**Kick-off: survey drone, 2.2 m span**

Land surveyors, mapping offices and university field groups keep asking our catalogue for one electric aircraft that maps large sites and needs no runway. We will build a fixed-wing drone that takes off and lands vertically. Plan for 200 a year.

**Flight**
- Span 2.2 m.
- 7.4 kg ready to fly, plus 1 kg of payload.
- 125 minutes on one charge without payload, drawing 240 W in cruise. The customers' chargers serve 22.8 V six-cell packs.
- Mapping at 18 m/s, with 25 m/s in hand against wind.
- Gusts and turns to 3 g, and touchdown at 1 m/s.
- Protection to IP53, in air from 0 to 40 °C.

**In the field**
- One person sets it up without tools.
- Taken apart, each piece fits within 1.5 x 0.55 x 0.55 m, the back of an estate car.
- Customers order spare wings and tail surfaces singly. Any of them must fit any aircraft.

**What it must accept**
- Existing payloads, up to 100 mm square in plan, hang from four M3 screws on a 45 mm square. They take 12 V through an XT30 plug and talk over Ethernet, serial or SBUS.
- The balance must be adjustable for any payload from nothing to 1 kg.
- The chosen satellite receiver finds position and heading with two antennas, which must stand at least 0.6 m apart with a clear sky.

**Our shop**
We are a small workshop for plastics and light metal. Nobody here lays up composites, and we won't start for this product. Two people assemble, with hand tools and jigs.

Please come back with a layout, the loads behind it, and an honest list of what it misses.

## Design

**What two hours and a vertical start ask**

At 7.4 kg and a lift-to-drag ratio of 10, cruise drag is 7.3 N. At 18 m/s that is 131 W, or about 240 W from the pack with 60 % drive efficiency and 20 W of electronics. 125 minutes then takes 500 Wh: a 22 Ah pack at 22.8 V, which weighs 2.3 kg.

The airframe our shop can build comes to about 9 kg wired and painted, so I size the structure and rotors for 10 kg with payload, 98 N.

**Four rotors that lift, one propeller that pushes**

The wing must carry almost the whole flight. On four 457 mm discs, hovering at 98 N needs 764 W ideally and about 1,470 W in practice, which empties the pack in 20 minutes. Tilting the front rotors would save a motor, but a jammed tilt leaves no vertical landing. I use four fixed lift rotors and a tail pusher.

Each rotor carries 24.5 N. That takes 0.5 to 0.6 N m, right at the motor's rated 0.55; its peak is 0.96. I expect 33 N at full power, a margin of 1.35. Hover must stay short. Two ball bearings in each motor carry the bell.

In cruise at 10 kg the pusher needs about 250 W at the shaft, or 0.37 N m at 6,500 rpm, against 0.6 rated.

**Arms that fold along the wing**

The motors stand 800 mm apart fore and aft. With fixed arms a wing would be 862 mm deep over its motor cups. Detachable arms would open twelve motor contacts at every trip. So each arm folds through 90° on a vertical pin, its wires passing the hinge unbroken, and the packed wing is about 450 mm deep.

At 33 N, a front hinge sees 33 x 0.252 = 8.3 N m. A 3 mm pin shouldn't carry that. The end faces meet as the stop, and a sleeve screws over the joint in eight turns of M25 x 1.5 and takes the bending as a tube, at about 9 MPa. The 18 x 16 carbon arm sees 35 MPa where it leaves the plug. Two disc springs give a folded arm friction, and an O-ring drags on the sleeve so that it can't shake loose.

Socket and plug are 7075, turned and milled; the socket is hard anodised. The motor cups number 800 a year, enough for a mould, so they are glass-filled nylon; metal sleeves take the motor screws' preload past the plastic.

**Skins without lay-up**

Moulded laminate would be lightest, and we can't make it. Sintering whole sections would mean many joints, because a wing is far longer than a printer's chamber. I vacuum-form ABS instead: two fuselage shells of 1.0 mm and two skins of 0.88 mm for each wing. Each parts along its widest line, so it leaves the mould.

Thin ABS needs support. Seven laser-cut frames stand in the fuselage, and nine ribs, five stringers and a nose tube in each wing, all ABS. Where the skin would have to take a screw or a latch there is a sintered PA12 fitting, because the skin can't hold a thread. Trays and payload plate are laser-cut phenolic laminate.

**The wing joint and a spar that slides**

Each wing has 43 % of the area, centred 0.45 m outside its joint. At 3 g the root moment is 98 x 3 x 0.43 x 0.45 = 57 N m. The main joiner, a 19.9 mm carbon tube with a 1.45 mm wall, takes all of it at 158 MPa. A second joiner in a flat-sided socket sets the incidence. Two draw latches hold the wing on.

Beyond the joiner the spar must carry 3 g alone, because the top skin may buckle first. 79 % of the wing's lift acts out there, centred 0.37 m from the joiner's end: 98 x 3 x 0.43 x 0.79 x 0.37 = 37 N m. A 14 x 12 carbon tube would see 298 MPa, nearly twice the joiner's stress. The spar is 14 x 10 and sees 185 MPa, for 39 g more in each wing. Woven carbon tube bears about 500 MPa.

ABS grows about 2.6 mm more than the 723.5 mm carbon spar over 40 K. The spar is therefore bonded at its root only and slides in the ribs.

**Tail and control surfaces**

Two panels raised 34° do the work of three. Each carries two carbon spars that push into sockets in the tail, and a latch holds it there. The servos stay in the fuselage, and a pin on each servo arm finds a slot in the surface, so there is no plug.

At 25 m/s an aileron needs about 0.11 N m, through a 1:1 linkage, and a ruddervator about 0.04. The servos are rated at 0.18 and peak at 0.53. The hinge rods run in plastic bushes.

**Balance, payload and landing**

Spread, the rotors centre on 495 mm behind the nose, and so must the mass. The payload hangs ahead of that, so the battery moves aft to match: one 10 mm tick for each 125 g, 80 mm for 1 kg. Two eyes on the wing stubs let the user check by lifting.

A bent 7075 bow, 4 mm thick, stands at 399 mm, and the ventral fin is the third foot. The bow takes about 87 % of the weight. Its hardpoint, frames and ribs are one sintered cradle that spreads the load into the lower shell.

**Wires, air and rain**

The battery feeds a fused power board, with separate branches for each wing and the pusher. Regulators have their own fuses ahead of the motors', so a motor fuse that blows leaves the autopilot its supply. Pulling the battery plug cuts every drive. Hover draws about 55 A empty and 64 A with the payload; the autopilot limits the pack to 120 A.

Cooling air enters through slots behind the payload bay, passes the radio's fan and leaves under the tail cone. Baffles and curbs should keep spray out. Hatch and top cover close on foam tape. A 1 mm wire would pass the two 4 mm drains, in the belly and in the payload bay's front wall, so rubber plugs shut them and are pulled after rain. The notch over the pitot tube would let rain run in along the belly; a bead of silicone sealant closes it once the chin panel is on, and is cut when the panel comes off.

Motors, controllers, servos, carbon tubes, latches, antennas and electronic modules are bought.

**Building and opening it**

Fittings and frames are bonded into the lower shell, then the upper shell closes over them. Root stubs, carry tubes and fin follow. A wing is built on its spar and closed by two skins. Tube sockets cure on master mandrels, so that wings and tail panels interchange.

The avionics tray is wired on the bench and goes in through the hatch; the battery tray follows. Controllers and aileron servos come out with their own screwed covers.

**Check against the brief**

- Span 2.2 m: met.
- 7.4 kg: missed. The pieces weigh about 8.4 kg with battery, about 9 kg with wires, paint and adhesive. This is the price of ABS over laminate. Question: buy in a laminate airframe, at a higher price, or accept 9 kg and what the changes below add?
- 125 minutes and 240 W: missed. I expect to lose a tenth to a fifth, leaving 100 to 111 minutes at 270 to 300 W, and each minute of hover takes four to five of these. At 9 kg, two minutes of hover leave 100 - 2 x 5 = 90 minutes with the pack run flat; each tenth of the charge kept back for landing costs about 10 more. Would 80 do, less that reserve, to make room for what the changes below add?
- 22.8 V six-cell pack: met.
- 1 kg payload: missed in gusts. The rotor margin is 1.35 by estimate, to be tested; hover in gusts wants 1.5: lift motors and propellers for 37 N each, and more for the mass that the changes add. At 10 kg that already draws 64 x 1.5^1.5 = 118 A, so the battery plug and the pack's 120 A limit must grow too.
- 18 and 25 m/s: to be tested.
- 3 g: to be tested, by loading a wing on the ground before the first flight. The top skin may buckle before that; by the sum above the spar carries 3 g without it.
- Touchdown at 1 m/s: to be tested. The bow should stay elastic to 1.4 m/s.
- IP53: missed. A 1 mm wire passes the air slots and the scoop under the tail cone; they need filters that leave the fan enough air. The filters' area has to be worked out, and the radio's temperature behind them tried at 40 °C. The wire also passes the payload sockets' window, round the edge of their board, and the slots for the aileron servos' arms. The window needs a foam frame between board and wall, and each slot a slit rubber sheet. Two more ways in are the payload plate's four slots, which the 45 mm mount doesn't use and the plate must lose, and its nuts, which short screws must close when no payload hangs there. The motors' wires need sealant round them at the firewall and in the motor cups.
- 0 to 40 °C: to be tested.
- Set-up without tools: met with the payload already in its bay; arms, wings, tail, plugs and hatch all work by hand. Changing the payload takes a key for its four M3 screws.
- Packed size: met. With tail panels and joiners drawn out, the fuselage is 1.28 m long, at most 0.38 m wide and 0.46 m high, a wing about 0.99 x 0.45 m with its propellers turned along it.
- Interchangeable wings and tail: to be tested across a batch.
- Payload mount: met, M3 nuts on 45 mm. Payload sockets: to be tested with the existing payloads. An XT30 and three JST GH sockets, for Ethernet, serial and SBUS, stand on the payload board in a window of the bay's rear wall. Payloads with other data plugs need an adapter lead, and beside a 100 mm payload the XT30 plug and the bend of its wires have only about 15 mm; if that is too tight, the board needs an angled socket.
- Balance from 0 to 1 kg: missed near 1 kg. The battery's 2.3 kg x 80 mm = 184 kg mm nearly matches the payload's 1 kg x 189.5 mm, but spreading the arms moves the balance forward by about 5 mm. To bring it back, the tail must weigh 5 x 9 / 615 = 0.07 kg more; what its larger panels add counts toward this. The neutral point lies only about 13 mm behind the eyes, so balance must be checked before each flight, with the arms spread. With no payload, a battery left at 80 mm puts the mass 184 / 9 = 20 mm behind the eyes; larger tail panels must move the neutral point beyond that.
- Antennas 0.6 m apart: met, 693 mm. Clear sky: met, as only the tail tips and the pusher propeller rise above them, less than 20° over the horizon.
- No lay-up: open. Woven glass tape, bedded in adhesive, backs the two fuselage seams. Question: will our shop do that, or must it become an ABS strip?

One more weak spot: the aileron linkage has about 0.7° of free play. The pushrod's ends need a closer fit, and flutter at 25 m/s has to be worked out.

**Thrust, pitch, roll and dust: still to be drawn**

The model that follows doesn't have the stronger rotors with their battery plug and current limit, the larger tail panels with the tail's added weight, the filters, the closer pushrod ends, the payload plate without slots, the short screws for its nuts, or the seals at the payload sockets, the aileron servos' arms and the motors' wires. All hold up its release; rotors, tail panels and pushrods even the first flight.

design.py (build123d, millimetres) builds the pieces and their assembly, and ends with product, the parts list, where each made piece names the folder of its shop programs. Its other words: bodies: what moves as one, the first standing still; joins: how the copies of a body hold; joints: a tree, each at 0 in the pose drawn; stops: copies that meet at the end of a range; loops: pins that close a linkage; cables: drawn only; order: each copy with the way it comes from, and how far; show: about six seconds of the product at work; carries: the load of its use; yearly: how many are made in a year; spec: the ratings, loads, sizes and flows of such a product; drives: what moves each axis; tools: tool points with their payload; balances: it walks, flies, swims or balances. Part 1 of 5:

FILE: design.py
"""Lift-plus-cruise survey drone of 2.2 m span, arms folded.

x runs along the span toward the aircraft's left wing, y aft from the nose, z up from the floor.
Airframe pieces are built about this datum, as they are lofted; the others about their own axes.
"""
import functools
import math
from bisect import bisect
from typing import Callable, NamedTuple

from build123d import *


# ---------------------------------------------------------------- Lines of the airframe
HULL = [  # station y, half width, top, bottom, fullness of the section (2 is an ellipse)
    (0, 10, 250, 230, 2.0), (10, 20, 259, 223, 2.1), (30, 34, 273, 212, 2.4), (70, 51, 287, 195, 2.9),
    (130, 67, 301, 179, 3.4), (210, 79, 311, 169, 3.8), (300, 82, 318, 166, 3.9), (400, 78, 322, 167, 3.9),
    (520, 67, 321, 175, 3.8), (640, 56, 315.5, 186, 3.6), (740, 48, 309, 198, 3.4), (860, 38, 300, 213, 3.1),
    (1010, 27, 291, 231, 2.7), (1120, 23, 287, 240, 2.3), (1202, 21, 286, 244, 2.0)]
HULL_JOINTS = (3, 995, 1202)  # the shells run from the camera's ring to the tail seat
PARTING, HULL_DRAFT = (239.5, 0.016), 1.2  # the plane between the two shells: z at the nose and rise; their draft from it
RIM = 0.09  # each formed skin ends so far from its parting, for the adhesive
HULL_WALL, FITTING_WALL = 1.0, 1.2
HULL_FIT = HULL_WALL + 0.15  # what is bonded inside lies so far under the outside
SEAM_TAPE = (100, 980, 16, 0.25)  # glass tape backs the seam: from y, to y, width, thickness
ROOT_X, HALF_SPAN = 120, 1100
WING = [  # station x, y of the leading and trailing edge, their z, thickness in % of the chord
    (ROOT_X, 370, 689, 278, 260, 13), (990, 453, 689, 273.3, 260, 13)]
WING_TIP = [  # guide rows of the Bezier curves that round the tip and turn it up
    WING[1], (1041, 458, 689, 273, 260, 13), (1069, 462, 686, 269, 252, 12), (1092, 534, 698, 276, 276, 10),
    (1098, 604, 700, 290, 284, 4), (HALF_SPAN, 670, 700, 286.5, 285, 6)]
WING_CAMBER = 4  # % of the chord, NACA 4413
TIP_X, TIP_LAP = WING[1][0], 10  # the tip plugs into the skins
WING_WALL, TIP_WALL, RIB_T = 0.88, 1.1, 1.2
WING_FIT = WING_WALL + 0.17  # ribs and fittings lie so far under the outside
SKIN_LAY, SKIN_X = 17, (ROOT_X + 0.2, TIP_X - 0.2)  # the skins are drawn as they lie on the forming table, askew; their ends
EDGE_T = 1.0  # trailing edges
FAIRING = [  # guide rows: x at the leading edge, skew in plan, flare at the nose, on top, underneath and at the tail
    (ROOT_X, 0, 0, 0, 0, 0), (96, 0.05, 0, 0, 0, 0), (84, 0.09, 0, 0, 0, 2), (80, 0.09, 20, 4, 11, 28), (54, 0.09, 18, 6.5, 12, 32)]
TAIL_Z, TAIL_ANGLE = 259, 34  # the two tail planes meet at this height and rise by this angle
TAIL_ROOT = 36
TAIL = [  # guide rows: distance along the panel, y of the leading and trailing edge, thickness in % of the chord
    (TAIL_ROOT, 1024, 1195, 10.5), (130, 1042, 1195, 10.5), (215, 1059, 1196, 10.5), (280, 1072, 1196, 11), (330, 1084, 1196, 12),
    (360, 1076, 1197, 6), (361, 1172, 1200, 7)]
FIN = [(0, 1109, 1143, 16), (250, 994, 1147, 11)]  # z, y of the leading and trailing edge, thickness in %
FIN_WALL = 1.2
FIN_BLEND = [(16, -0.4), (8, 0.4), (3, 1.5), (-1, 3), (-6, 5.5)]  # of its root into the belly: depth under the belly, and growth; twice that at the nose

# ---------------------------------------------------------------- Covers
COVER_T, COVER_GAP, LEDGE_W, LEDGE_T = 1.2, 0.3, 4.5, 1.5
BOSS_D, BOSS_DEPTH, PILOT_D = 7, 8.5, 1.7  # for tapping screws 2.2
M3_CLEAR = 3.4
LAND, WINDOW_GAP = 5, 0.25  # a fitting is bonded so far under the skin round a window, and fills the window but for this gap
EAR_D, EAR_T, EAR_HOLE_D = 6, 1.5, 2.5  # the lugs that bought units are screwed down by
SCREW_SINK, COVER_BOSS = 0.6, 2.3  # depth of a screw's seat, and of the cover's foot under it
COVER_HOLE_D, SCREW_SEAT_D = 2.6, 4.8
BOSS_COLLAR = (10, 3.8)  # backs a thin ledge round the cover's foot: diameter, depth
SEAL_W, SEAL_T, SEAL_SQUEEZE = 3, 1.5, 0.4  # soft foam tape under hatch and top cover
HATCH = [(32, 118), (56, 190), (56, 449)]  # left half of the outline
HATCH_LATCH_Y, HATCH_BOLT_TRAVEL = 140, 6
TONGUE_W, HATCH_RIBS, HATCH_RIB_X = 30, range(195, 430, 58), 48
SPINE_Y, SPINE_D, SPINE_DROP = (160, 435), 12, 8  # the carbon tube that holds the hatch flat on its seal
TOP_COVER, TOP_COVER_SCREWS = [(52, 516), (38, 725)], [(35, 521), (25, 720)]
COAMING_SKIRT = (302, 286.8, 735)  # its ledge's flanks are cut off square: z at the front, z and y at the rear
TOP_COVER_RIB = (17, 530, 712, 12)  # x, from y, to y, depth
CHIN, CHIN_SCREWS = [(27, 31), (30, 77)], [(22, 37), (24, 71)]
KEEL_PANEL, KEEL_SCREWS = [(22, 785), (22, 880)], [(17, 790), (17, 875)]
ESC_PANEL = (177, 296, 469, 555)  # x0, x1, y0, y1
ESC_LEDGE = (3.5, 286, 270)  # its ledge is thicker on three sides: thickness, up to x, highest z
ESC_AT, ESC, ESC_WINDOW = (238, 513, 266), (84, 56, 11), (72, 46)
ESC_SINK, ESC_GROOVE, ESC_GROOVES, ESC_SCREWS = (64, 42, 3), (6, 13), (11, 3), (54, 32)  # its heat sink; grooves: pitch and count along each side
PHASE_PLUG, PHASE_SOCKETS, PUSHER_SOCKET = (20, 8, 14), [(16, 5), (16, 26)], -18  # three-pole plugs, whose sockets clip onto the controllers' backs
PUSHER_ESC, PUSHER_ESC_WINDOW = (64, 28, 14), (54, 22)
ESC_EARS, PUSHER_ESC_EARS = [(-46, -8, 6), (46, -8, 6)], [(36, -10, 4), (-36, 10, 4)]
SERVO_COVER = [(461, 581), (530, 581), (530, 628), (515, 628), (515, 660), (461, 660)]
SERVO_COVER_SCREWS = [(466, 586), (525, 586), (466, 654), (510, 654)]

# ---------------------------------------------------------------- Fuselage
FRAME_W, FRAME_T, BULKHEAD_T = 9, 2, 1.6
NOSE_FRAME_Y, SIDE_FRAME, MAIN_FRAME_Y, REAR_FRAME, CONE_FRAME_Y = 96, (320, 299), 474, (569, 292), 776  # y, and the top of those under an opening
BAY_FRAME_TOP, SPINE_W = 291, 24
NOSE_BRACKET_END, TAIL_LAP = 84, 12
NOSE_RIM_Y = 1.8  # from here the camera's ring runs straight to the shells, so that its rim is blunt
NOSE_RELIEF, SIDE_FRAME_FOOT = (6, 0.3), (65, 5)  # where the shells draw thicker: up to y, depth; the foot's inner edge and height
HULL_WAYS = [(441, 277, 8), (524, 279, 22), (552, 277.5, 18)]  # for the leads into each root stub: y, z, diameter
CAMERA_Z, CAMERA_D, CAMERA_SEAT = 240, 18, 14
CAMERA_EARS = [(x, 0, CAMERA_SEAT + 1) for x in (-14, 14)]
PITOT_Z, PITOT_D, PITOT_TIP, PITOT_LENGTH = 211, 4, -7, 70
PITOT_NOTCH, PITOT_WAY = [(2.6, 25), (2.6, 37)], 30  # left half of its way through the belly, and where that goes right through the ledge
RADAR, RADAR_Z, RADAR_BAR = (44, 34, 9), 266, 10  # obstacle sensor, which looks ahead through the nose, and the width of the frame's bar behind it
AIRSPEED, AIRSPEED_AT, AIRSPEED_EARS = (22, 18, 10), (0, 138, 190), [(-14.5, 0, 0), (14.5, 0, 0)]
DRAINS, DRAIN_D = (172, 425), 4  # z in the bay's front wall, y in the belly
DRAIN_PLUG = (7, 2.5, 4.5)  # diameter and height of its head, length of its stem
GNSS_AT = [(0, 57, 287.5), (0, 750, 312)]  # feet of the satellite antennas
GNSS_D, GNSS_H = 27.5, 59
GNSS_BLENDS = [(26, 16, 1.8), (23, 7, 1.4)]  # of their pedestals into the skin: radius, depth, hollow
COMPASS_Y, COMPASS_D, COMPASS_H = 795, 28, 7
ROD_AT, ROD_LENGTH = [(100, 421, 262), (97, 557, 262)], 178  # rod antennas under the left stub
SMA_FLANGE_D, SMA_FLANGE_T, SMA_SCREWS, SMA_D = 20, 1.5, 7, 6.35  # SMA, 1/4-36
BAY_Y, BAY_SILL = (236, 375), 186  # payload bay, and the height of its side edges
VENT_W, VENTS = 3.5, [(0, 179, 15), (24, 179, 21), (45, 179, 8), (24, 187, 21), (57, 190, 18)]  # slots in its rear wall, the way in for cooling air: x, z, length
DECK_Z, SHELF_T, PLATE_T = 211, 1.5, 2  # the trays lie on this level
PAYLOAD_PLATE, PAYLOAD_SLOTS, PAYLOAD_SLOT, PAYLOAD_HOLES = (130, 128), 70, 24, 45  # slots and holes for the payload's screws M3
PAYLOAD_SCREWS = [(x, y) for x in (-57, 57) for y in (248, 363)]
PAYLOAD_ROOM, PAYLOAD_BOSS_D = (92, 108, 5.5), 8  # for nuts and screw ends over the plate, under the solid part of the battery tray
INSERT_D, PRESS_NUT_HOLE, PRESS_NUT_SHANK = 4, 4.2, 4.3  # for heat-set inserts and broaching nuts M3
TRAY_OUTLINE, TRAY_STUDS, TRAY_SCREWS = [(27, 128), (48, 195), (48, 426)], [(26, 162)], [(-44, 420)]
TRAY_EARS = (8, 442)  # the standoffs of the battery's socket screw through them into posts, and its leads go down between them: width, end
STUD_D, STUD_HEAD, STUD_PLAY, KEYHOLE = 4, (8, 1.5), 0.4, 7  # the tray hooks under two studs, so that no metal lies under the cells
BATTERY, BATTERY_Y, PAD_T = (90, 205, 65), 230, 3  # against its stops it balances the empty aircraft
BATTERY_STOP, BATTERY_HANDLE = (31, 3, 226), (64, 20, 9, 40)  # stops: inner edge, thickness, top; webbing: span, width, height, place aft of the middle
TRIM_TICKS, TRIM_PITCH, TICK = 9, 10, (27, 10, 0.15, 0.3)  # the pack goes one tick aft for each 125 g of payload; x, length, width, depth
STRAPS_Y, STRAP_W, STRAP_T, STRAP_SLOT_X, STRAP_SLOT_W = (217, 310), 25, 1, 38, 5  # both hold the pack wherever it is trimmed to
PAD, TRAY_WINDOW, TRAY_WINDOWS_Y = (40, 200), (56, 14), (195, 217, 239)
AVIONICS_OUTLINE = [(4.5, 431), (4.5, 452), (32, 452), (42, 560), (36, 640), (31, 716)]
AVIONICS_SCREWS = [(0, 437), (37, 560), (-37, 560), (22, 710), (-22, 710)]
HARNESS_WAYS = [(579, 44, 14), (606, 57, 26), (639, 40, 16)]  # y, width, length
POST_D, POST_PILOT, TRAY_HOLE_D = 7, 2.3, 3.6  # for tapping screws 2.9
BOARD, BOARD_Y, BOARD_HOLES, BOARD_HOLE_D, STANDOFF = (62, 160, 1.6), 552, (54, 76), 3.2, 15  # power board
BOARD_CORNER, BOARD_INLET, INLET_HOLE_D = 3, [(7, -3), (-7, -3)], 5.5  # the battery's leads, plus and minus, about the board's middle
BOARD_OUTLETS, OUTLET_HOLE_D = {"left wing": (21, 54), "right wing": (-21, 54), "pusher": (0, 54)}, 4.8  # XT90 sockets under the top cover
BOARD_PLUGS = {"payload": (-31, -44), "radio": (31, -44), "servos": (31, -10), "autopilot": (-31, -10)}
XT90, XT90_PITCH, XT90_LENGTHS = (22, 11), 11, (20, 18)  # section, pins, socket and plug
BATTERY_PLUG, BATTERY_FLANGE, FLANGE_SCREWS, FLANGE_STANDOFF = (27, 434), (43, 15, 3), 34, (30, 6)  # XT90 panel socket under the hatch, on the left
BATTERY_LEADS = (-27.5, 262)  # x and z where they leave the pack's rear face, on the right: they have room to bend with the pack at its last tick
RADIO, RADIO_Y, RADIO_FINS = (46, 46, 18), 478, (7, 1.2, 4, 11)  # its lid is a heat sink: height, thickness, pitch and count of the fins
FAN, FAN_SCREWS, FAN_HOLE_D, FAN_BORE, FAN_HUB, FAN_BLADES, FAN_STRUT = (40, 10), 32, 3.5, 37.4, 21, 7, (3.8, 2)  # a standard fan 40 x 10 blows into it
GUARD_T, GUARD_WIRE, GUARD_RINGS = 0.8, 1.2, (10, 19, 28, 37)
AUTOPILOT, AUTOPILOT_Y, DAMPER, DAMPER_PITCH = (42, 62, 18), 539, (10, 5), (28, 44)
RECEIVER, RECEIVER_Y = (48, 40, 14), 684
MODULE_SCREWS = 30  # pitch of the two tapped holes under radio and receiver
# Sockets of the modules: face, place along it, height. Leads that leave the tray are plugged through the hatch or the top cover, the others on the bench
FRONT, REAR, LEFT, RIGHT = (0, -1), (0, 1), (1, 0), (-1, 0)
RADIO_SOCKETS = {"camera": (FRONT, -17.5, 5), "ethernet": (FRONT, -9, 5), **{f"antenna {k + 1}": (FRONT, 4 - 7 * k, 13) for k in range(4)},
                 "fan": (LEFT, -2, 13), "power": (LEFT, 6, 5), "telemetry": (LEFT, 14, 13)}
AUTOPILOT_SOCKETS = {"telemetry": (LEFT, -21, 5), "sbus": (LEFT, -9, 5), "serial": (LEFT, -5, 13), "servo rail": (LEFT, 3, 5), "left wing": (LEFT, 9, 13),
                     "airspeed": (RIGHT, -9, 5), "radar": (RIGHT, -5, 13), "power": (RIGHT, 3, 5), "right wing": (RIGHT, 9, 13), "receiver": (RIGHT, 19, 5),
                     "left tail": (REAR, 13, 13), "pusher": (REAR, 4.5, 13), "compass": (REAR, -4.5, 13), "right tail": (REAR, -13, 13)}
RECEIVER_SOCKETS = {"data": (FRONT, -17, 9), "antenna 1": (RIGHT, -8, 7), "antenna 2": (LEFT, -8, 7)}
MODULE_SOCKET, COAX_SOCKET_D = (7, 4.5, 3), 4  # JST GH: width, height, depth; MMCX
PORT_BOARD, PORT_Z, PORT_GAP, PORT_SCREWS, PORT_WINDOW = (72, 20, 1.6), 196, 3, [(-31, 0), (31, 0)], (48, 10)  # payload board
PORTS, PORT_INLET, XT30_PITCH = {"power": -16.5, "ethernet": -4, "serial": 7, "sbus": 17.5}, (-10, 6.5), 5  # XT30 and JST GH
PORT_SOCKETS = {"power": (10.2, 5.2, 9), "ethernet": (8.25, 4.25, 5), "serial": (10.75, 4.25, 5), "sbus": (7, 4.25, 5)}  # width, height, depth
EYE_X, EYE_Y, EYE_Z, EYE_T = 85, 494, 313, 4  # balance eyes on the stubs, over the centre of gravity
SCOOP_Y, SCOOP_W = (893, 945), 24
AIR_SLOT, AIR_SLOT_AT = (84, 4), (22, 932)  # one in each lower flank of the tail cone lets the cooling air out
AIR_CURB, AIR_TIES = 5, (21, 3, 2, 1.5)  # a curb inside keeps spray out, and ties bridge it: pitch, count, width, depth under the skin

# ---------------------------------------------------------------- Landing bow and fin
BOW_Y, BOW_TOP, BOW_T, BOW_HOLE_D = 399, 166, 4, 4.5
BOW_WIDTH = (28, 20)  # under the belly and at the feet
BOW_RUNS = [(37, 46, 32), (84, 13, 100), (30, 31, 50)]  # from the middle: a straight, then a bend's angle and inside radius
BOW_SCREWS, BOW_SLOT = [(x, BOW_Y + y) for x in (-26, 26) for y in (-7, 7)], (34, 5)
BOW_FRAME = (2.4, 190, 232)  # the frame that carries the landing load: thickness, height of its floor beam and of its sides
BOW_RIBS, BOW_LIMBERS = (38, 41), (381.5, 430)  # ribs take drag at the feet to the bay's wall and a floor beam: their faces in x, and y of their holes for water
BOW_HARDPOINT, BOW_WASHER_T = 8, 0.8  # depth under the nuts
BAFFLE = (30, 208)  # inner edge and top of the frame's spray baffles behind the bay's vents
FIN_TANG = (5, 1050, 1105, 246)  # thickness, from y, to y, top

# ---------------------------------------------------------------- Wing
JOINERS = [(460, 284, 22), (578, 278, 12)]  # y, z, outside diameter of the sockets
SOCKET_END, TUBE_WALL, BOND = 298, 1, 0.3
JOINER_LENGTH, JOINER_WALLS, JOINER_PLAY = 595, (1.5, 1), 0.1
REAR_SOCKET_W = 14  # the rear socket is flat-sided: it sets the incidence, and lets its joiner lie 1 fore or aft
COLLAR_L, COLLAR_WALL = 12, 1.7  # seats of the tubes' ends
SPAR_Y, SPAR_Z, SPAR_D, SPAR_WALL, SPAR_END = 500, 285, 14, 2, 846  # its wall carries 3 g without the top skin
SPAR_SEAM = (595, 506, 1, 0.28)  # the seam under the spar: where it begins, y, diameter, depth
WIREWAY = (550, 279, 12)  # y, z, diameter
RIBS, CUT_RIB_T = (244, 390, 450, 545, 620, 696, 768, 836, 911), 1.5  # inboard faces
HINGE_RIBS, HINGE_RIB_T = (RIBS[5], RIBS[-1]), 2  # these carry the aileron's rod
RIB_ARCH = [(462, 250), (462, 290), (520, 294), (566, 286), (566, 250)]  # of the first, over the controller
RIB_WEB, RIB_NOSE = 3, 6.4  # what is left round its holes, and how far its nose is cut back
ROOT_RIB_T, ROOT_LAND = 2.5, 14  # also of the ribs where sockets and boom hand their load to the spar
SPAR_L = SPAR_END - ROOT_X - ROOT_RIB_T  # it is bonded at its root only and slides in the ribs, as the skins move 2.6 in 40 K
STRINGER, STRINGER_X = (1.5, 6), 334  # they keep the top skin from buckling: thickness and depth, inboard end
STRINGERS = [(0.17, 510), (0.46, 510), (0.58, 510), (0.7, 510), (0.3, 216)]  # part of the chord, length
NOSE_TUBE = (5, 644, 1)  # backs the seam along the leading edge: diameter, length, wall
PLUG_LOOP_X = 172  # where the wing's leads begin their slack loops
LATCH_WELLS = [(429, 293), (609, 274)]  # y, and z of the floor
WELL_X, WELL_W, HOOK_X = (97, 165), 26, 113
WELL_WINDOW = (175, 44)  # in the upper skin: outboard end, width
LATCH_REACH, LATCH_SCREWS, CATCH_SCREWS = 13.2, (-6.5, -17), [(6, -4.25), (6, 4.25)]
POWER_PLUG, SIGNAL_PLUG, PLUG_Z = (524, *XT90), (548, 12, 6), 280  # y, width, height; XT90 and a six-way plug
PLUG_WINDOW, GASKET_W, GASKET_T, GASKET_SEAT = (48, 16), 3.5, 3, 2
AILERON_X, AILERON_HINGE, AILERON_NOSE, AILERON_THROW = (518, 911), (640, 268.5), 6.4, 20
AILERON_NOTCH, AILERON_WALL, END_GAP, COVE_GAP = (532, 647), 0.85, 0.7, 0.8
AILERON_LAY = 25  # it is drawn as it lies in the printer, on the diagonal
CRANK, LINK, LINK_X = 10.5, 40, 520  # parallelogram from servo arm to horn
LINK_D, LINK_LEG, LINK_BEND, LINK_HOLE_D = 2, 8.5, 3, 2.04  # the holes are reamed
AILERON_ROD_D, AILERON_ROD_SEATS = 3, (14, 11)  # hinge rod, and its depth in the wing at each end; the outer slides
AILERON_ROD_L = AILERON_X[1] - AILERON_X[0] + sum(AILERON_ROD_SEATS)
AILERON_LUG = (HINGE_RIBS[0] + HINGE_RIB_T / 2, 8, 3.2)  # middle hinge: x, half the length of its bearing in the aileron, radius
LUG_FLOAT = 1  # room on each side of it
COVE_Y, COVE_X = AILERON_HINGE[0] - AILERON_NOSE - COVE_GAP, 536  # rear face and inboard end of the web ahead of the aileron
HINGE_BUSH_L, HINGE_BUSH_WALL, HINGE_PLAY = 5, 0.75, 0.04  # at both ends of each control surface
PRINTED_PLAY = 0.3  # of what turns or slides in a sintered bore
AILERON_VENTS = range(580, 900, 95)  # ways out for the powder

# ---------------------------------------------------------------- Tail
RUDDER_END, RUDDER_HINGE, RUDDER_NOSE, RUDDER_LUG = 275, 1157, 4, 41
RUDDER_CRANK, RUDDER_ROD_D, RUDDER_THROW = 12, 2, 22
DRIVE_PIN, DRIVE_SLOT = (3, 20, 4), (4.8, 3.04, 16)  # diameter, length, taper; the milled slot's length, width, depth
FUNNEL, CUFF = (6.2, 10.8, 6.6), (11.5, 6.3, 15)  # the slot's mouth finds the pin from either stop; the root's swelling round it: chord, half thickness, span
RUDDER_STOP, RUDDER_STOP_ANGLE = (48, 58, 8, 1.6), 24.5  # a tongue in a pocket of the cove: from, to, reach, thickness
RUDDER_CELL, RUDDER_VENTS = (60, 266), range(85, 260, 52)  # its hollow, and ways out for the powder
TAIL_WALL, TAIL_RIBS, RUDDER_ROD_END, RUDDER_LAND = 0.85, (105, 220), 286, (155, 163)
TAIL_VENTS = (1128, 1140)  # ways out for the powder
TAIL_PINS, TAIL_PIN_D, TAIL_PIN_FROM = [(1067, 170), (1113, 270)], 6, 9  # y, and how far each runs into the panel
TAIL_SOCKET_D, TAIL_SOCKET_L, TAIL_PIN_PLAY = 8, 28, 0.05  # carbon sockets
TAIL_PAD, TAIL_PAD_Z, TAIL_PAD_SQUEEZE = (6, 3), 3.7, 0.6  # a rubber pad in the joint keeps the latch in tension
TAIL_LATCH_Y, TAIL_WELL, TAIL_WELL_Z, TAIL_HOOK = 1090, (20, 80, 19), -1, 32
TAIL_SERVO_S = 23.5
TAIL_FRAME_T, TAIL_FRAME_WAY = 2.4, (256, 16)  # frames that tie the spars' sockets to the fin's; z and diameter of the way for the wires
PUSHER_Z, PUSHER_D, PUSHER_LENGTH, PUSHER_PROP, PUSHER_LEAN = 265, 42, 43, 381, 24
FIREWALL_D, FIREWALL_T, FIREWALL_BORE, FIREWALL_WIRES = 37, 3.5, 10, (11, 8.5)
FIREWALL_LENGTH, FIREWALL_SKIRT_BORE = 17, 31.5
FIREWALL_SCREWS, FIREWALL_SCREW_DEPTH, WASHER_T = (0, 90, 180, 270), 12, 0.5

# ---------------------------------------------------------------- Booms, folding arms, lift rotors
BOOM_X, BOOM_Z, BOOM_D, BOOM_FAIRING_D = 314, 266, 22, 25
BOOM_WINDOW, BOOM_NOTCHES = 26, {1: (394, 610), -1: (425, 610)}  # the ends of its fairing notch the upper and lower skin up to and from these y
SHOULDER_RELIEF = (30, 0.6)  # in the boom's saddle, for the lower skin's folds: width, depth
BOOM_PORT, PORT_BUSH_L = (537, 271.5, 9), 13  # y, z, diameter of the way in for the phase wires; its bush also dowels the boom in the wing
KEY_D, KEY_L, KEY_HOLE_D, KEY_DEPTH, KEY_SINK, NOTCH = 2, 4, 2.02, 3, 0.2, (2.05, 5)  # pins and ribs that clock the tubes by notches in their ends
FOLDS = [(351, -1, 256), (723, 1, 172)]  # y of the pin, the way the spread arm points, pin to motor
ARM_D, PIN_OFFSET, PIN_D = 18, 8, 3
PIN_LENGTH, PIN_PLAIN, PIN_POINT = 9.6, 4, (1.4, 0.9)  # the pin is a shouldered screw M3; its point finds springs and eye: diameter, length
PIN_HEAD, PIN_GUIDE, PIN_HEXAGON = (3.97, 3.3, 0.3), 4, (2, 1.8, 2.2)  # diameter, height, chamfer; its bore in the cheek; across flats, depth, drilled
FOLD_SPRING = (3.2, 6, 0.5, 0.55)  # disc springs beside the tongue keep the arm where it is put: bore, outside, thickness, fitted height
SPRING_FREE, FORK_PLAY, FORK_LEAD = 0.65, 0.3, 0.7  # they go into the fork unloaded, with this play and lead-in, and the pin's head then presses them
SPRING_SEAT = (6.1, 0.3, 1.5)  # their cradles in the tongue: diameter, depth, and where the horns end
KNUCKLE_D, KNUCKLE_FACE, KNUCKLE_BORE = 23, 3.5, 9.5  # along the arm from the pin
CORNER_R, CORNER_RAMP = KNUCKLE_FACE - 0.2, 3  # the socket's corner stays clear of the plug's face through the swing, and runs out into the stop
LOCK_THREAD, LOCK_PITCH, THREAD_SPAN = 25, 1.5, (-20, -8)  # M25 x 1.5
LOCK_TURNS = (THREAD_SPAN[1] - THREAD_SPAN[0]) / LOCK_PITCH
RELIEF_W, RELIEF_D, COLLAR_END = 3, 22.6, -26
CLAMP_D, CLAMP_W, CLAMP_EAR, CLAMP_SLIT, CLAMP_SCREW = 26, 6, (20, 10), 1.5, 16.5  # a ring shuts the boom's notched end on the spigot; its ear: reach, height
FAIRING_END = COLLAR_END - CLAMP_W - BOND
SPIGOT_D, SPIGOT_END, SPIGOT_BORE, SPIGOT_FLOOR = 19.9, -52, 16, -12
TONGUE_T, TONGUE_R, TONGUE_BORE, FORK_FLOOR = 4.4, 3.1, 3.1, -3.6
EYE_W = TONGUE_T - 2 * SPRING_SEAT[1]
PIN_SHOULDER = EYE_W / 2 + FOLD_SPRING[3]
FORK = (-PIN_SHOULDER, EYE_W + 2 * SPRING_FREE + FORK_PLAY - PIN_SHOULDER)  # faces of the tapped cheek and of the one that guides the head
PLUG_END, PLUG_SEAT, PLUG_BORE = 29, 9, 18.1
PLUG_CONE, PLUG_TIP_D = 4, 19  # the cone leads the sleeve on, and is its seat
SLEEVE_D, SLEEVE_LENGTH, SLEEVE_LIP, SLEEVE_TIP_D, SLEEVE_BAND = 30, 54, 5, 25, 10
SLEEVE_BORE, SLEEVE_LIP_D, SLEEVE_RELIEF_D = 23.08, 18.2, 25.4
RING_CORD, RING_GROOVE_D, RING_GROOVE_W = 1.5, 20.5, 2  # an O-ring in the lip drags on the arm, so that the sleeve can't shake loose
FLUTES, FLUTE_D, FLUTE_DEPTH = 20, 10, 0.45
SLEEVE_TRAVEL, SLEEVE_OVERRUN = SLEEVE_LENGTH - SLEEVE_LIP, 4.5  # run back, its lip stops so far up the motor cup's flare
SLEEVE_SEAT = SLEEVE_TRAVEL - PLUG_CONE * (SLEEVE_BORE - PLUG_TIP_D) / (KNUCKLE_D - PLUG_TIP_D)
RING_Z = SLEEVE_LENGTH - SLEEVE_LIP / 2
BUSH_WALL, BUSH_PLAY = 0.5, 0.1  # nylon liners where wires cross metal edges
EDGE = 0.5  # lead-in chamfers
CUP_D, CUP_Z, CUP_SEAT, CUP_NECK = 62, (-9.5, 10), 5, 80
CUP_FLARE = [(-14, 25, 9.2), (-25, 18.6, 9.6), (-36, 13.8, 9.7), (-47, 11.2, 9.6), (-58, 9.9, 9.4), (-69, 9.3, 9.15), (-CUP_NECK, 9, 9)]  # x, half width, half height
FERRULE_D, FERRULE_L, FERRULE_SEAT = 15.7, 50, 57  # a bonded tube inside joins arm and cup flush: diameter, length, where it ends in the cup
CUP_CORING = (-31.5, 11.7, 4.4, 3.5)  # two pins core the flare out from below: x, y, diameter, top
CUP_WALL, CUP_RIB, CUP_POST_D, CUP_BOND, DRAFT = 2.2, 1.4, 10.6, 0.1, 1
LIMITER, LIMITER_HEAD, LIMITER_HOLE_D = (5, 6), (7, 1), 4.9  # metal sleeves take the motor screws' preload past the nylon: diameter, length
MOTOR_D, MOTOR_H, MOTOR_CIRCLE = 56, 25, 25  # four M3 on a circle of 25
LIFT_BEARING, PUSHER_BEARING = (4, 9, 4), (6, 13, 5)  # 684 and 686
LIFT_PILLAR, PUSHER_PILLAR, PUSHER_LEAD_SLOT = 19, PUSHER_LENGTH - 4.5, 8
LIFT_PROP, PROP_HUB, PROP_SCREWS = 457, 6, 12
PROP_CAP = (22, 19, 5.5, 2)  # diameter at its foot and top, height, floor under the screws
LIFT_BLADE = [  # radius, leading edge ahead of the centre line, chord, thickness, blade angle
    (8, 9.5, 19, 4.6, 0), (20, 9.5, 19.5, 4.4, 6), (34, 11.5, 29, 3.8, 17), (48, 14, 40, 3.2, 21), (62, 15, 43, 2.8, 21),
    (140, 12.5, 33, 1.9, 16), (214, 10, 23, 1.3, 12), (223, 8.5, 20.5, 1.2, 12), (LIFT_PROP / 2, 3, 14, 1.1, 12)]
BLADE_STATIONS = [LIFT_BLADE[0][0] + (LIFT_PROP / 2 - LIFT_BLADE[0][0]) * math.sin(math.radians(a)) ** 2 for a in range(0, 91, 5)]  # closer at hub and tip
PUSHER_BLADE = [  # guide rows: radius, chord, thickness, blade angle
    (6, 14, 7, 0), (25, 16, 6, 50), (50, 60, 4, 34), (110, 30, 2.2, 20), (160, 24, 1.5, 14), (PUSHER_PROP / 2, 14, 1.2, 12)]

# ---------------------------------------------------------------- Servo, about its output, ears on z = 0
SERVO_CASE, SERVO_W, SERVO_Z = (-17.5, 6), 8, (-12, 5)
SERVO_EARS, SERVO_EAR_T, SERVO_SPLINE, SERVO_ARM = (-20.2, 8.7), 1.5, 4, (6, 8.5)


# ================================================================ Lofted surfaces
def between(rows, at, knots=None):
    """The row at a station, on smooth curves through the given rows that never overshoot them."""
    knots = knots or [r[0] for r in rows]
    k = min(max(bisect(knots, at) - 1, 0), len(rows) - 2)
    step = knots[k + 1] - knots[k]
    t, row = (at - knots[k]) / step, []
    for column in zip(*rows):
        rates = [(b - a) / (q - p) for a, b, p, q in zip(column, column[1:], knots, knots[1:])]
        slopes = [rates[0], *(2 * p * q / (p + q) if p * q > 0 else 0 for p, q in zip(rates, rates[1:])), rates[-1]]
        row.append((1 + 2 * t) * (1 - t) ** 2 * column[k] + t * t * (3 - 2 * t) * column[k + 1]
                   + step * t * (1 - t) * ((1 - t) * slopes[k] - t * slopes[k + 1]))
    return row


def guided(rows, t):
    """The row at t, from 0 to 1, on the Bezier curves of these guide rows."""
    n = len(rows) - 1
    return [sum(math.comb(n, k) * t ** k * (1 - t) ** (n - k) * v for k, v in enumerate(column)) for column in zip(*rows)]


def hull_row(y, inset=0.0):
    """Half width, top, bottom and fullness of the fuselage at y, or of a surface so far inside it."""
    knots = [math.sqrt(r[0] + 12) for r in HULL]
    here, ahead, behind = (between(HULL, math.sqrt(y + d + 12), knots) for d in (0, -1, 1))
    width, top, bottom = (here[i] - way * inset * math.hypot(1, (behind[i] - ahead[i]) / 2) for i, way in ((1, 1), (2, 1), (3, -1)))
    outer, inner = (here[1] + (here[2] - here[3]) / 2) / 2, (width + (top - bottom) / 2) / 2
    shoulder = (outer * 0.5 ** (1 / here[4]) - (outer - inner) / math.sqrt(2)) / inner  # the wall is as thick on the diagonals
    return width, top, bottom, -1 / math.log2(shoulder)


def parting_z(y):
    """Height of the fuselage's widest line: on the shells' parting, and behind them rising to the pusher's axis."""
    (z, rise), (_, start, end) = PARTING, HULL_JOINTS
    return z + rise * y + (max(y - start, 0) / (end - start)) ** 2 * (PUSHER_Z - z - rise * end)


def hull_x(y, z, inset=0.0):
    """Half width of the fuselage at a height."""
    width, top, bottom, n = hull_row(y, inset)
    up = z - parting_z(y)
    return (width - math.tan(math.radians(HULL_DRAFT)) * abs(up)) * (1 - (up / ((top if up > 0 else bottom) - parting_z(y))) ** n) ** (1 / n)


def hull_z(x, y, side, inset=0.0):
    """Height of the fuselage's back (side 1) or belly (-1)."""
    width, top, bottom, n = hull_row(y, inset)
    high, up = (top if side > 0 else bottom) - parting_z(y), 0
    for _ in range(5):
        up = high * max(1 - abs(x / (width - math.tan(math.radians(HULL_DRAFT)) * abs(up))) ** n, 0) ** (1 / n)
    return parting_z(y) + up


def hull_points(y, inset, side, count=16):
    """x and z over the back or the belly, from the parting on the left to the right."""
    width, top, bottom, n = hull_row(y, inset)
    high, points = (top if side > 0 else bottom) - parting_z(y), []
    for k in range(count + 1):
        c, s = math.cos(k * math.pi / count), math.sin(k * math.pi / count) * (k < count)
        r = (abs(c) ** n + s ** n) ** (-1 / n)
        points.append(((width - math.tan(math.radians(HULL_DRAFT)) * abs(high) * r * s) * r * c, parting_z(y) + high * r * s))
    return points


def hull_edge(y, inset, side):
    points = [Vector(x, y, z) for x, z in hull_points(y, inset, side)]
    pace = (points[8].Z - points[0].Z) * math.pi / 16
    lean = -math.tan(math.radians(HULL_DRAFT)) * abs(pace)
    return Edge.make_spline(points, [Vector(lean, 0, pace), Vector(lean, 0, -pace)], parameters=list(range(17)), scale=False)


def hull_stations(y0, y1):
    a, b = math.sqrt(y0 + 12), math.sqrt(y1 + 12)
    count = max(round((b - a) / 0.6), 5)
    return [(a + (b - a) * k / count) ** 2 - 12 for k in range(count + 1)]


@functools.cache
def hull(y0, y1, inset=0.0):
    """The fuselage between two stations."""
    return Solid.make_loft([Wire([hull_edge(y, inset, 1), hull_edge(y, inset, -1).reversed()]) for y in hull_stations(y0, y1)])


def sheet_section(outside, inside):
    """The cut through a formed skin."""
    return Wire([outside, Edge.make_line(outside @ 1, inside @ 1), inside, Edge.make_line(inside @ 0, outside @ 0)])


def foil(u, side, chord, thick, camber):
    """Height of a four-digit NACA section over its chord line, u of the way back."""
    half = 5 * (0.2969 * math.sqrt(u) - 0.126 * u - 0.3516 * u ** 2 + 0.2843 * u ** 3 - 0.1036 * u ** 4)
    arch = (0.8 * u - u * u) / 0.16 if u < 0.4 else (0.2 + 0.8 * u - u * u) / 0.36
    return chord * (camber * arch + side * thick * half) / 100 + side * u * EDGE_T / 2


def foil_points(front, back, thick, camber=0, z_front=0, z_back=0, reach=1.0, count=10):
    """u, y, z and the outward normal, from the top of the trailing edge round the nose to its underside."""
    def spot(turn):
        u = reach * (1 - math.cos(turn))
        return Vector(front + u * (back - front), z_front + u * (z_back - z_front) + foil(u, math.copysign(1, turn), back - front, thick, camber)), u

    points = []
    for k in range(count, -count - 1, -1):
        turn = k * math.pi / 2 / count
        (here, u), along = spot(turn), (spot(turn + 0.01)[0] - spot(turn - 0.01)[0]).normalized()
        points.append((u, here.X, here.Y, -along.Y, along.X))
    return points


def foil_edges(points):
    """Upper skin, lower skin and the blunt trailing edge."""
    nose = len(points) // 2
    pace, steps = (points[nose + 1] - points[nose - 1]) / 2, list(range(nose + 1))
    first, last = (points[1] * 4 - points[0] * 3 - points[2]) / 2, (points[-1] * 3 - points[-2] * 4 + points[-3]) / 2
    return [Edge.make_spline(points[:nose + 1], [first, pace], parameters=steps, scale=False),
            Edge.make_spline(points[nose:], [pace, last], parameters=steps, scale=False),
            Edge.make_line(points[-1], points[0])]


def foil_wire(points):
    return Wire(foil_edges(points))


def wing_z(x, y, side):
    """Height of the wing's upper (side 1) or lower (-1) skin."""
    _, front, back, z_front, z_back, thick = between(WING, x)
    u = (y - front) / (back - front)
    return z_front + u * (z_back - z_front) + foil(u, side, back - front, thick, WING_CAMBER)


def wing_points(row, inset=0.0, reach=1.0, count=10):
    x, front, back, z_front, z_back, thick = row
    return [Vector(x, y - inset * ny, z - inset * nz) for _, y, z, ny, nz in foil_points(front, back, thick, WING_CAMBER, z_front, z_back, reach, count)]


def wing_section(row, inset=0.0, reach=1.0):
    return foil_wire(wing_points(row, inset, reach))


def wing_outline(x, inset=0.0):
    """A room inside ends where the skins close in."""
    return wing_section(between(WING, x), inset, 0.975 - 0.028 * inset if inset else 1)


def wing(x0, x1, inset=0.0):
    """The straight part of the left wing between two stations."""
    return Solid.make_loft([wing_outline(x, inset) for x in (x0, x1)], ruled=True)


def wing_tip():
    return Solid.make_loft([wing_section(guided(WING_TIP, k / 12)) for k in range(13)])


def wing_tip_room():
    """The wall grows where the edge sweeps."""
    sections = []
    for t, nose, reach in ((0, 0, 0.93), (0.12, 0.3, 0.93), (0.24, 1.3, 0.93), (0.36, 3, 0.92), (0.48, 5, 0.9), (0.58, 7.5, 0.87), (0.67, 10.5, 0.83)):
        x, front, back, z_front, z_back, thick = guided(WING_TIP, t)
        sections.append(wing_section((x, front + nose, back, z_front + nose / 10, z_back, thick - nose / 12), TIP_WALL, reach))
    return Solid.make_loft(sections)


def fairing(inset=0.0):
    """The left root stub, flaring into the fuselage."""
    _, front, back, z_front, z_back, thick = WING[0]
    sections = []
    for k in range(9):
        x, skew, nose, over, under, tail = guided(FAIRING, k / 8)
        points = []
        for u, y, z, ny, nz in foil_points(front, back, thick, WING_CAMBER, z_front, z_back, 0.9 if inset else 1):
            lead = max(1 - 4 * u, 0) ** 3
            height = (over + (under - over) * u ** 3 if nz > 0 else under) * (1 - 0.7 * u ** 4)
            y += tail * u ** 5 - (nose * lead * (0.8 if inset else 1)) - inset * ny
            z += (height * (0.7 if inset else 1) - inset) * nz
            points.append(Vector(x - skew * (y - front), y, z))
        sections.append(foil_wire(points))
    return Solid.make_loft(sections)


def tail_section(row, inset=0.0, reach=1.0):
    """In a tail panel's frame: x along the panel, y aft, z square to it."""
    s, front, back, thick = row
    return foil_wire([Vector(s, y - inset * ny, z - inset * nz) for _, y, z, ny, nz in foil_points(front, back, thick, reach=reach)])


def tail_plane(inset=0.0):
    if inset:
        return Solid.make_loft([tail_section(guided(TAIL, k / 10), inset * (1 + k * k / 150), 0.8) for k in range(8)])
    return Solid.make_loft([tail_section(guided(TAIL, k / 14)) for k in range(15)])


def fin_blade(z0, z1, inset=0.0):
    sections = []
    for z in (z0, z1):
        _, front, back, thick = between(FIN, z)
        sections.append(foil_wire([Vector(x - inset * nx, y - inset * ny, z) for _, y, x, ny, nx in foil_points(front, back, thick, reach=0.8 if inset else 1)]))
    return Solid.make_loft(sections, ruled=True)


def fin_root():
    """The blend into the belly, through sections that slope with it."""
    _, y0, y1, _ = FIN[1]
    belly, sections = [(y, hull_z(0, y, -1)) for y in (y0, y1)], []
    for depth, grow in FIN_BLEND:
        _, front, back, thick = between(FIN, belly[0][1] - depth)
        plan = [(x + grow * nx * (1 - 0.7 * u ** 4), y + 2 * grow * ny * (1 - u)) for u, y, x, ny, nx in foil_points(front, back, thick, reach=0.97)]
        sections.append(foil_wire([Vector(x, y, belly[0][1] + (belly[1][1] - belly[0][1]) * (y - y0) / (y1 - y0) - depth) for x, y in plan]))
    return Solid.make_loft(sections)


# ================================================================ Plain bodies and places
BASE = (Align.CENTER, Align.CENTER, Align.MIN)
TOP = (Align.CENTER, Align.CENTER, Align.MAX)


def block(x0, x1, y0, y1, z0, z1):
    return Solid.make_box(x1 - x0, y1 - y0, z1 - z0, Plane((x0, y0, z0)))


def rod(a, b, d):
    return Solid.make_cylinder(d / 2, (Vector(b) - Vector(a)).length, Plane(a, z_dir=Vector(b) - Vector(a)))


def turned(*profile):
    """A body of revolution from (radius, z) points."""
    with BuildPart() as part:
        with BuildSketch(Plane.XZ):
            Polygon(*profile, align=None)
        revolve()
    return part.part

def peg(plane, z0, z1, d, x=0, y=0):
    """A cylinder square to a plane."""
    return rod(plane.from_local_coords((x, y, z0)), plane.from_local_coords((x, y, z1)), d)


def both(*solids):
    """The left side's features and the right side's."""
    return [*solids, *(s.mirror(Plane.YZ) for s in solids)]


def across(half):
    """An outline or pattern from its left half."""
    return [*half, *((-x, y) for x, y in reversed(half))]


def sides(*planes):
    """Each place on the left, followed by its twin on the right."""
    flip = lambda v: (-v.X, v.Y, v.Z)
    return [p for left in planes for p in (left, Plane(flip(left.origin), flip(left.x_dir), flip(left.z_dir)))]


def within(plane, x=0, y=0, z=0, over=False):
    """A place given in another's frame; over turns it upside down."""
    return Plane(plane.from_local_coords((x, y, z)), plane.x_dir, plane.z_dir * (-1 if over else 1))


def level(x, y, z, over=False):
    return within(Plane.XY, x, y, z, over)


def on_skin(height, x, y, side):
    """The plane that touches a skin at x, y: z points out, x forward."""
    normal = Vector(height(x - 0.5, y, side) - height(x + 0.5, y, side), height(x, y - 0.5, side) - height(x, y + 0.5, side), 1) * side
    return Plane((x, y, height(x, y, side)), Vector(-side, 0, 0).cross(normal) * -1, normal)


def prism(corners, grow, z0, z1, radius=3):
    """An upright prism on an outline that is grown or shrunk, with round corners."""
    outline = Wire.make_polygon([(x, y, z0) for x, y in corners]).offset_2d(grow - radius, kind=Kind.INTERSECTION).offset_2d(radius)
    return Solid.extrude(Face(outline), (0, 0, z1 - z0))


def rectangle(x0, x1, y0, y1):
    return [(x0, y0), (x1, y0), (x1, y1), (x0, y1)]


def arcs(points):
    """Arcs through an odd number of points, three at a time."""
    return [Edge.make_three_point_arc(*points[k:k + 3]) for k in range(0, len(points) - 1, 2)]


def ring_frame(y0, y1, width):
    """What a frame leaves standing of the fuselage's room."""
    return block(-130, 130, y0, y1, 150, 330) - hull(y0 - 3, y1 + 3, width)


def in_frame(plane, shape, turn=0):
    """A shape of the aircraft, built anew about a parting plane."""
    with BuildPart() as laid:
        add(plane.to_local_coords(shape), rotation=(0, 0, turn))
    return laid.part


def ears(places):
    """Lugs with a screw hole, which reach back along x into their unit."""
    with BuildPart() as lugs:
        for x, y, z in places:
            with BuildSketch(level(x, y, z)):
                Circle(EAR_D / 2)
                Rectangle(5, EAR_D, align=(Align.MAX if x > 0 else Align.MIN, Align.CENTER))
                Circle(EAR_HOLE_D / 2, mode=Mode.SUBTRACT)
            extrude(amount=EAR_T)
    return lugs.solids()


def ear_pilots(unit, places):
    return [peg(within(unit, *at), -5.8, 1, PILOT_D) for at in places]


class Cover(NamedTuple):
    """A flush cover, and the opening with ledge and bosses that takes it."""
    outline: list
    screws: list
    side: int
    height: Callable
    skin: Callable
    z: tuple
    bed: float = 0.15  # room between cover and ledge
    sink: float = SCREW_SINK

    def seats(self):
        return [on_skin(self.height, x, y, self.side) for x, y in self.screws]

    def screw_places(self):
        return [within(s, z=-self.sink) for s in self.seats()]

    def surround(self, more=0.0):
        return prism(self.outline, LAND + more, self.z[0] - more, self.z[1] + more)

    def window(self):
        return prism(self.outline, 0, *self.z)

    def ledge(self):
        return self.surround(0.5) - self.skin(COVER_T + self.bed + LEDGE_T)

    def opening(self):
        return prism(self.outline, -LEDGE_W, *self.z)

    def bosses(self):
        return [peg(s, -BOSS_DEPTH, 2, BOSS_D) for s in self.seats()]

    def collars(self):
        return [peg(s, -BOSS_COLLAR[1], 2, BOSS_COLLAR[0]) for s in self.seats()]

    def collared_bosses(self):
        return [boss.fuse(ring) for boss, ring in zip(self.bosses(), self.collars())]

    def rebate(self):
        return self.window() - self.skin(COVER_T + self.bed)

    def seal(self):
        ring = prism(self.outline, -COVER_GAP, *self.z) - prism(self.outline, -COVER_GAP - SEAL_W, self.z[0] - 1, self.z[1] + 1)
        tape = (ring - self.skin(COVER_T + self.bed)) & self.skin(COVER_T - SEAL_SQUEEZE)
        return tape.cut(*(peg(s, -5, 1, BOSS_D - 0.2) for s in self.seats()))

    def boss_seats(self):
        return [peg(s, -COVER_BOSS, 1, BOSS_D + 0.6) for s in self.seats()]

    def pilots(self):
        return [peg(s, 0.6 - BOSS_DEPTH, 0, PILOT_D) for s in self.seats()]

    def seating(self):
        """What is cut out of the coaming for the cover and its screws."""
        return [self.rebate(), *self.boss_seats(), *self.pilots()]

    def plate(self, *pads):
        """The cover itself, with whatever stands on its inner face."""
        feet = [peg(s, -COVER_BOSS, 2, BOSS_D - 0.6) for s in self.seats()]
        hollow = self.skin(COVER_T).cut(*feet, *pads)
        return (self.skin(0) & prism(self.outline, -COVER_GAP, *self.z)) - hollow

    def screw_holes(self):
        return [peg(s, -3, 1, COVER_HOLE_D).fuse(peg(s, -self.sink, 2, SCREW_SEAT_D)) for s in self.seats()]


class Module(NamedTuple):
    """A cased unit on the avionics tray."""
    size: tuple
    foot: Vector
    sockets: dict

    def socket(self, name):
        """A socket's mouth about the module's foot, z pointing out."""
        (x, y), along, z = self.sockets[name]
        return Plane((x * self.size[0] / 2 + abs(y) * along, y * self.size[1] / 2 + abs(x) * along, z), (-y, x, 0), (x, y, 0))

    def run(self, name, length):
        """The straight end of a lead, from so far out into its socket."""
        return [self.foot + self.socket(name).from_local_coords((0, 0, out)) for out in (length, 0)]


def hull_cover(half, screws, side, z, **more):
    y0, y1 = half[0][1] - 9, half[-1][1] + 9
    return Cover(across(half), across(screws), side, hull_z, functools.partial(hull, y0, y1), z, **more)


def wing_cover(outline, screws):
    x0, x1 = min(x for x, _ in outline) - 8, max(x for x, _ in outline) + 8
    return Cover(outline, screws, -1, wing_z, functools.partial(wing, x0, x1), (255, 268))


def esc_cover():
    x0, x1, y0, y1 = ESC_PANEL
    return wing_cover(rectangle(*ESC_PANEL), [(x, y) for x in (x0 + 5, (x0 + x1) / 2, x1 - 5) for y in (y0 + 5, y1 - 5)])


hatch = hull_cover(HATCH, [], 1, (270, 330), bed=SEAL_T - SEAL_SQUEEZE)
top_cover = hull_cover(TOP_COVER, TOP_COVER_SCREWS, 1, (282, 330), bed=SEAL_T - SEAL_SQUEEZE)
chin = hull_cover(CHIN, CHIN_SCREWS, -1, (185, 232), sink=0.05)
keel = hull_cover(KEEL_PANEL, KEEL_SCREWS, -1, (195, 228))
esc_panel = esc_cover()
servo_cover = wing_cover(SERVO_COVER, SERVO_COVER_SCREWS)

parting = Plane((0, 0, PARTING[0]), (1, 0, 0), (0, -PARTING[1], 1))
chord_plane = Plane((0, WING[0][2], WING[0][4]), (1, 0, 0), (0, WING[0][3] - WING[0][4], WING[0][2] - WING[0][1]))
tail_frame = Plane(Pos(0, 0, TAIL_Z) * Rot(0, -TAIL_ANGLE, 0))
tail_frames = [tail_frame, Plane(Pos(0, 0, TAIL_Z) * Rot(0, TAIL_ANGLE - 180, 0))]
hatch_latch_at = on_skin(hull_z, 0, HATCH_LATCH_Y, 1)
spine_ends = [Vector(0, y, hull_z(0, y, 1) - SPINE_DROP) for y in SPINE_Y]
hatch_hook = Vector(0, HATCH[-1][1] - LEDGE_W, hull_z(TONGUE_W / 2, HATCH[-1][1], 1) - COVER_T - hatch.bed - LEDGE_T)  # lower edge of the rear ledge
compass_at = on_skin(hull_z, 0, COMPASS_Y, 1)
drains_at = [on_skin(hull_z, 0, DRAINS[1], -1), Plane((0, BAY_Y[0], DRAINS[0]), (1, 0, 0), (0, 1, 0))]
pusher_esc_at = within(on_skin(hull_z, 0, sum(y for _, y in KEEL_PANEL) / 2, -1), z=-3, over=True)
airspeed_at = level(*AIRSPEED_AT)
camera_at = Plane((0, -1, CAMERA_Z), (1, 0, 0), (0, 1, 0))
radar_screws = [x * MODULE_SCREWS / 2 for x in (-1, 1)]
radar_at = Plane((0, NOSE_FRAME_Y, RADAR_Z), (1, 0, 0), (0, -1, 0))
port_board_at = Plane((0, BAY_Y[1] + PLATE_T + PORT_GAP + PORT_BOARD[2], PORT_Z), (1, 0, 0), (0, -1, 0))
deck_top, board_z, payload_z = DECK_Z + PLATE_T, DECK_Z - STANDOFF - BOARD[2], DECK_Z - PAYLOAD_ROOM[2] - PLATE_T
air_radio, receiver = Module(RADIO, Vector(0, RADIO_Y, deck_top), RADIO_SOCKETS), Module(RECEIVER, Vector(0, RECEIVER_Y, deck_top), RECEIVER_SOCKETS)
pilot = Module(AUTOPILOT, Vector(0, AUTOPILOT_Y, deck_top + DAMPER[1]), AUTOPILOT_SOCKETS)
fan_at, fan_screws = level(0, RADIO_Y, deck_top + RADIO[2] + RADIO_FINS[0]), [(x * FAN_SCREWS / 2, y * FAN_SCREWS / 2) for x in (-1, 1) for y in (-1, 1)]
battery_flange_at = level(*BATTERY_PLUG, deck_top + FLANGE_STANDOFF[0])
battery_plug_at = Plane(within(battery_flange_at, z=XT90_LENGTHS[0] / 2).origin, (0, 0, 1), (0, -1, 0))
outlets_at = [Plane((x, BOARD_Y + y, board_z + BOARD[2] + XT90_LENGTHS[0]), (0, 0, 1), (1, 0, 0)) for x, y in BOARD_OUTLETS.values()]
payload_holes = [(x * PAYLOAD_HOLES / 2, sum(BAY_Y) / 2 + y * PAYLOAD_HOLES / 2) for x in (-1, 1) for y in (-1, 1)]
gnss_sockets_at = [level(x, y, z - 4) for x, y, z in GNSS_AT]
rod_sockets_at = sides(*(level(*at, over=True) for at in ROD_AT))
wing_catches_at = [Plane((HOOK_X, y, z), (-1, 0, 0), (0, 0, 1)) for y, z in LATCH_WELLS]
tail_catch_at = Plane(tail_frame.from_local_coords((TAIL_HOOK, TAIL_LATCH_Y, TAIL_WELL_Z)), -tail_frame.x_dir, -tail_frame.z_dir)
tail_pad_at = Plane(tail_frame.from_local_coords((TAIL_ROOT - TAIL_PAD[1] + TAIL_PAD_SQUEEZE, TAIL_LATCH_Y, TAIL_PAD_Z)), (0, 1, 0), tail_frame.x_dir)
wing_servo_at = Plane((LINK_X - SERVO_ARM[0], AILERON_HINGE[0] - LINK, 270), (0, -1, 0), (1, 0, 0))
tail_servo_at = Plane(tail_frame.from_local_coords((TAIL_SERVO_S, RUDDER_HINGE, 0)), (0, 1, 0), tail_frame.x_dir)
plug_window_at = Plane((ROOT_X, (POWER_PLUG[0] + SIGNAL_PLUG[0]) / 2, PLUG_Z), (0, 1, 0), (1, 0, 0))
pusher_at = Plane((0, HULL_JOINTS[-1], PUSHER_Z), (1, 0, 0), (0, 1, 0))
firewall_at = within(pusher_at, z=-PLATE_T)  # ahead of the heat break
firewall_ways = [Vector(1, 0).rotate(Axis.Z, -a) for a in FIREWALL_SCREWS]
firewall_screws_at = [Plane(within(firewall_at, z=-FIREWALL_SCREW_DEPTH).origin + way * (FIREWALL_D / 2 + 2), (0, 1, 0), way)
                      for way in (Vector(1, 0, 0).rotate(Axis.Y, -a) for a in FIREWALL_SCREWS)]
motor_holes = [Vector(MOTOR_CIRCLE / 2, 0).rotate(Axis.Z, 45 + 90 * k) for k in range(4)]


def collar(x, way, y, z, d, length=COLLAR_L):
    """The seat that takes a spanwise tube's end at a rib."""
    return rod((x, y, z), (x + way * length, y, z), d + 2 * COLLAR_WALL)


def latch_pilots(catch, depth=6.5):
    """Pilot holes for a catch and for the latch that faces it."""
    return [peg(catch, -depth, 1, PILOT_D, x, y) for x, y in CATCH_SCREWS + [(x - LATCH_REACH, 0) for x in LATCH_SCREWS]]


def latch_bosses(catch):
    return [peg(catch, -7.5, -0.5, 6, x, y) for x, y in CATCH_SCREWS + [(x - LATCH_REACH, 0) for x in LATCH_SCREWS]]


def latch_well(y, floor, grow=0.0):
    """The sloping recess across a wing joint."""
    corners = rectangle(*WELL_X, y - WELL_W / 2, y + WELL_W / 2)
    rims = [Wire.make_polygon([(*c, z) for c in corners]).offset_2d(-3, kind=Kind.INTERSECTION).offset_2d(3 + out + grow)
            for z, out in ((floor - grow, 0), (floor + 20, 9))]
    return Solid.make_loft(rims, ruled=True)


def socket_holes(place):
    """For an SMA flange socket: its tail and its two screws."""
    return [peg(place, -10, 1, 7), *(peg(place, -6, 1, PILOT_D, x) for x in (-SMA_SCREWS, SMA_SCREWS))]


def pedestal(k):
    radius, depth, hollow = GNSS_BLENDS[k]
    with BuildPart() as foot:
        with BuildSketch(Plane.XZ):
            with BuildLine():
                Polyline((GNSS_D / 2 + 1, 0), (0, 0), (0, -depth), (radius, -depth))
                SagittaArc((radius, -depth), (GNSS_D / 2 + 1, 0), hollow)
            make_face()
        revolve()
    return Pos(GNSS_AT[k]) * foot.part


def hinge_cut(x0, x1, y, z, nose):
    """The cove and the room that a control surface takes from its wing or tail plane."""
    return rod((x0, y, z), (x1, y, z), 2 * (nose + COVE_GAP)).fuse(block(x0, x1, y - 0.75 * nose, y + 70, z - 20, z + 20))


def hinge_blank(x0, x1, y, z, nose):
    """The round nose of a control surface and all that lies behind it."""
    lean = math.radians(20)
    top, low = (Vector(x0, y - nose * math.sin(lean), z + way * nose * math.cos(lean)) for way in (1, -1))
    far_top, far_low = top + Vector(0, 70, 70 * math.tan(lean)), low + Vector(0, 70, -70 * math.tan(lean))
    outline = Wire([Edge.make_three_point_arc(top, (x0, y - nose, z), low), *Wire.make_polygon([low, far_low, far_top, top], close=False).edges()])
    return Solid.extrude(Face(outline), (x1 - x0, 0, 0))


# ================================================================ Fuselage
def shell_length(gap=0.0):
    """The room between the shells' two ends."""
    return parting * block(-100, 100, HULL_JOINTS[0] - gap, HULL_JOINTS[1] + gap, -100, 100)


def shell_skin(side):
    """The upper or lower half of the fuselage as it is formed."""
    sections = [sheet_section(hull_edge(y, 0, side), hull_edge(y, HULL_WALL, side)) for y in hull_stations(0, HULL_JOINTS[1] + 5)]
    return Solid.make_loft(sections) & (parting * block(-100, 100, *HULL_JOINTS[:2], *sorted((side * RIM, side * 100))))


def round_windows():
    """In the upper shell, for the two pedestals and the compass: y and diameter."""
    return [*((y, 2 * (radius - 1)) for (_, y, _), (radius, _, _) in zip(GNSS_AT, GNSS_BLENDS)), (COMPASS_Y, COMPASS_D + 2 * WINDOW_GAP)]


def round_window(k, grow=0.0):
    y, d = round_windows()[k]
    return rod((0, y, 262), (0, y, 330), d + 2 * grow)


def side_holes():
    """Through both sides of the upper shell, under the root stubs: y, z, diameter."""
    return [*((y, z, d + BOND) for y, z, d in JOINERS), *HULL_WAYS]
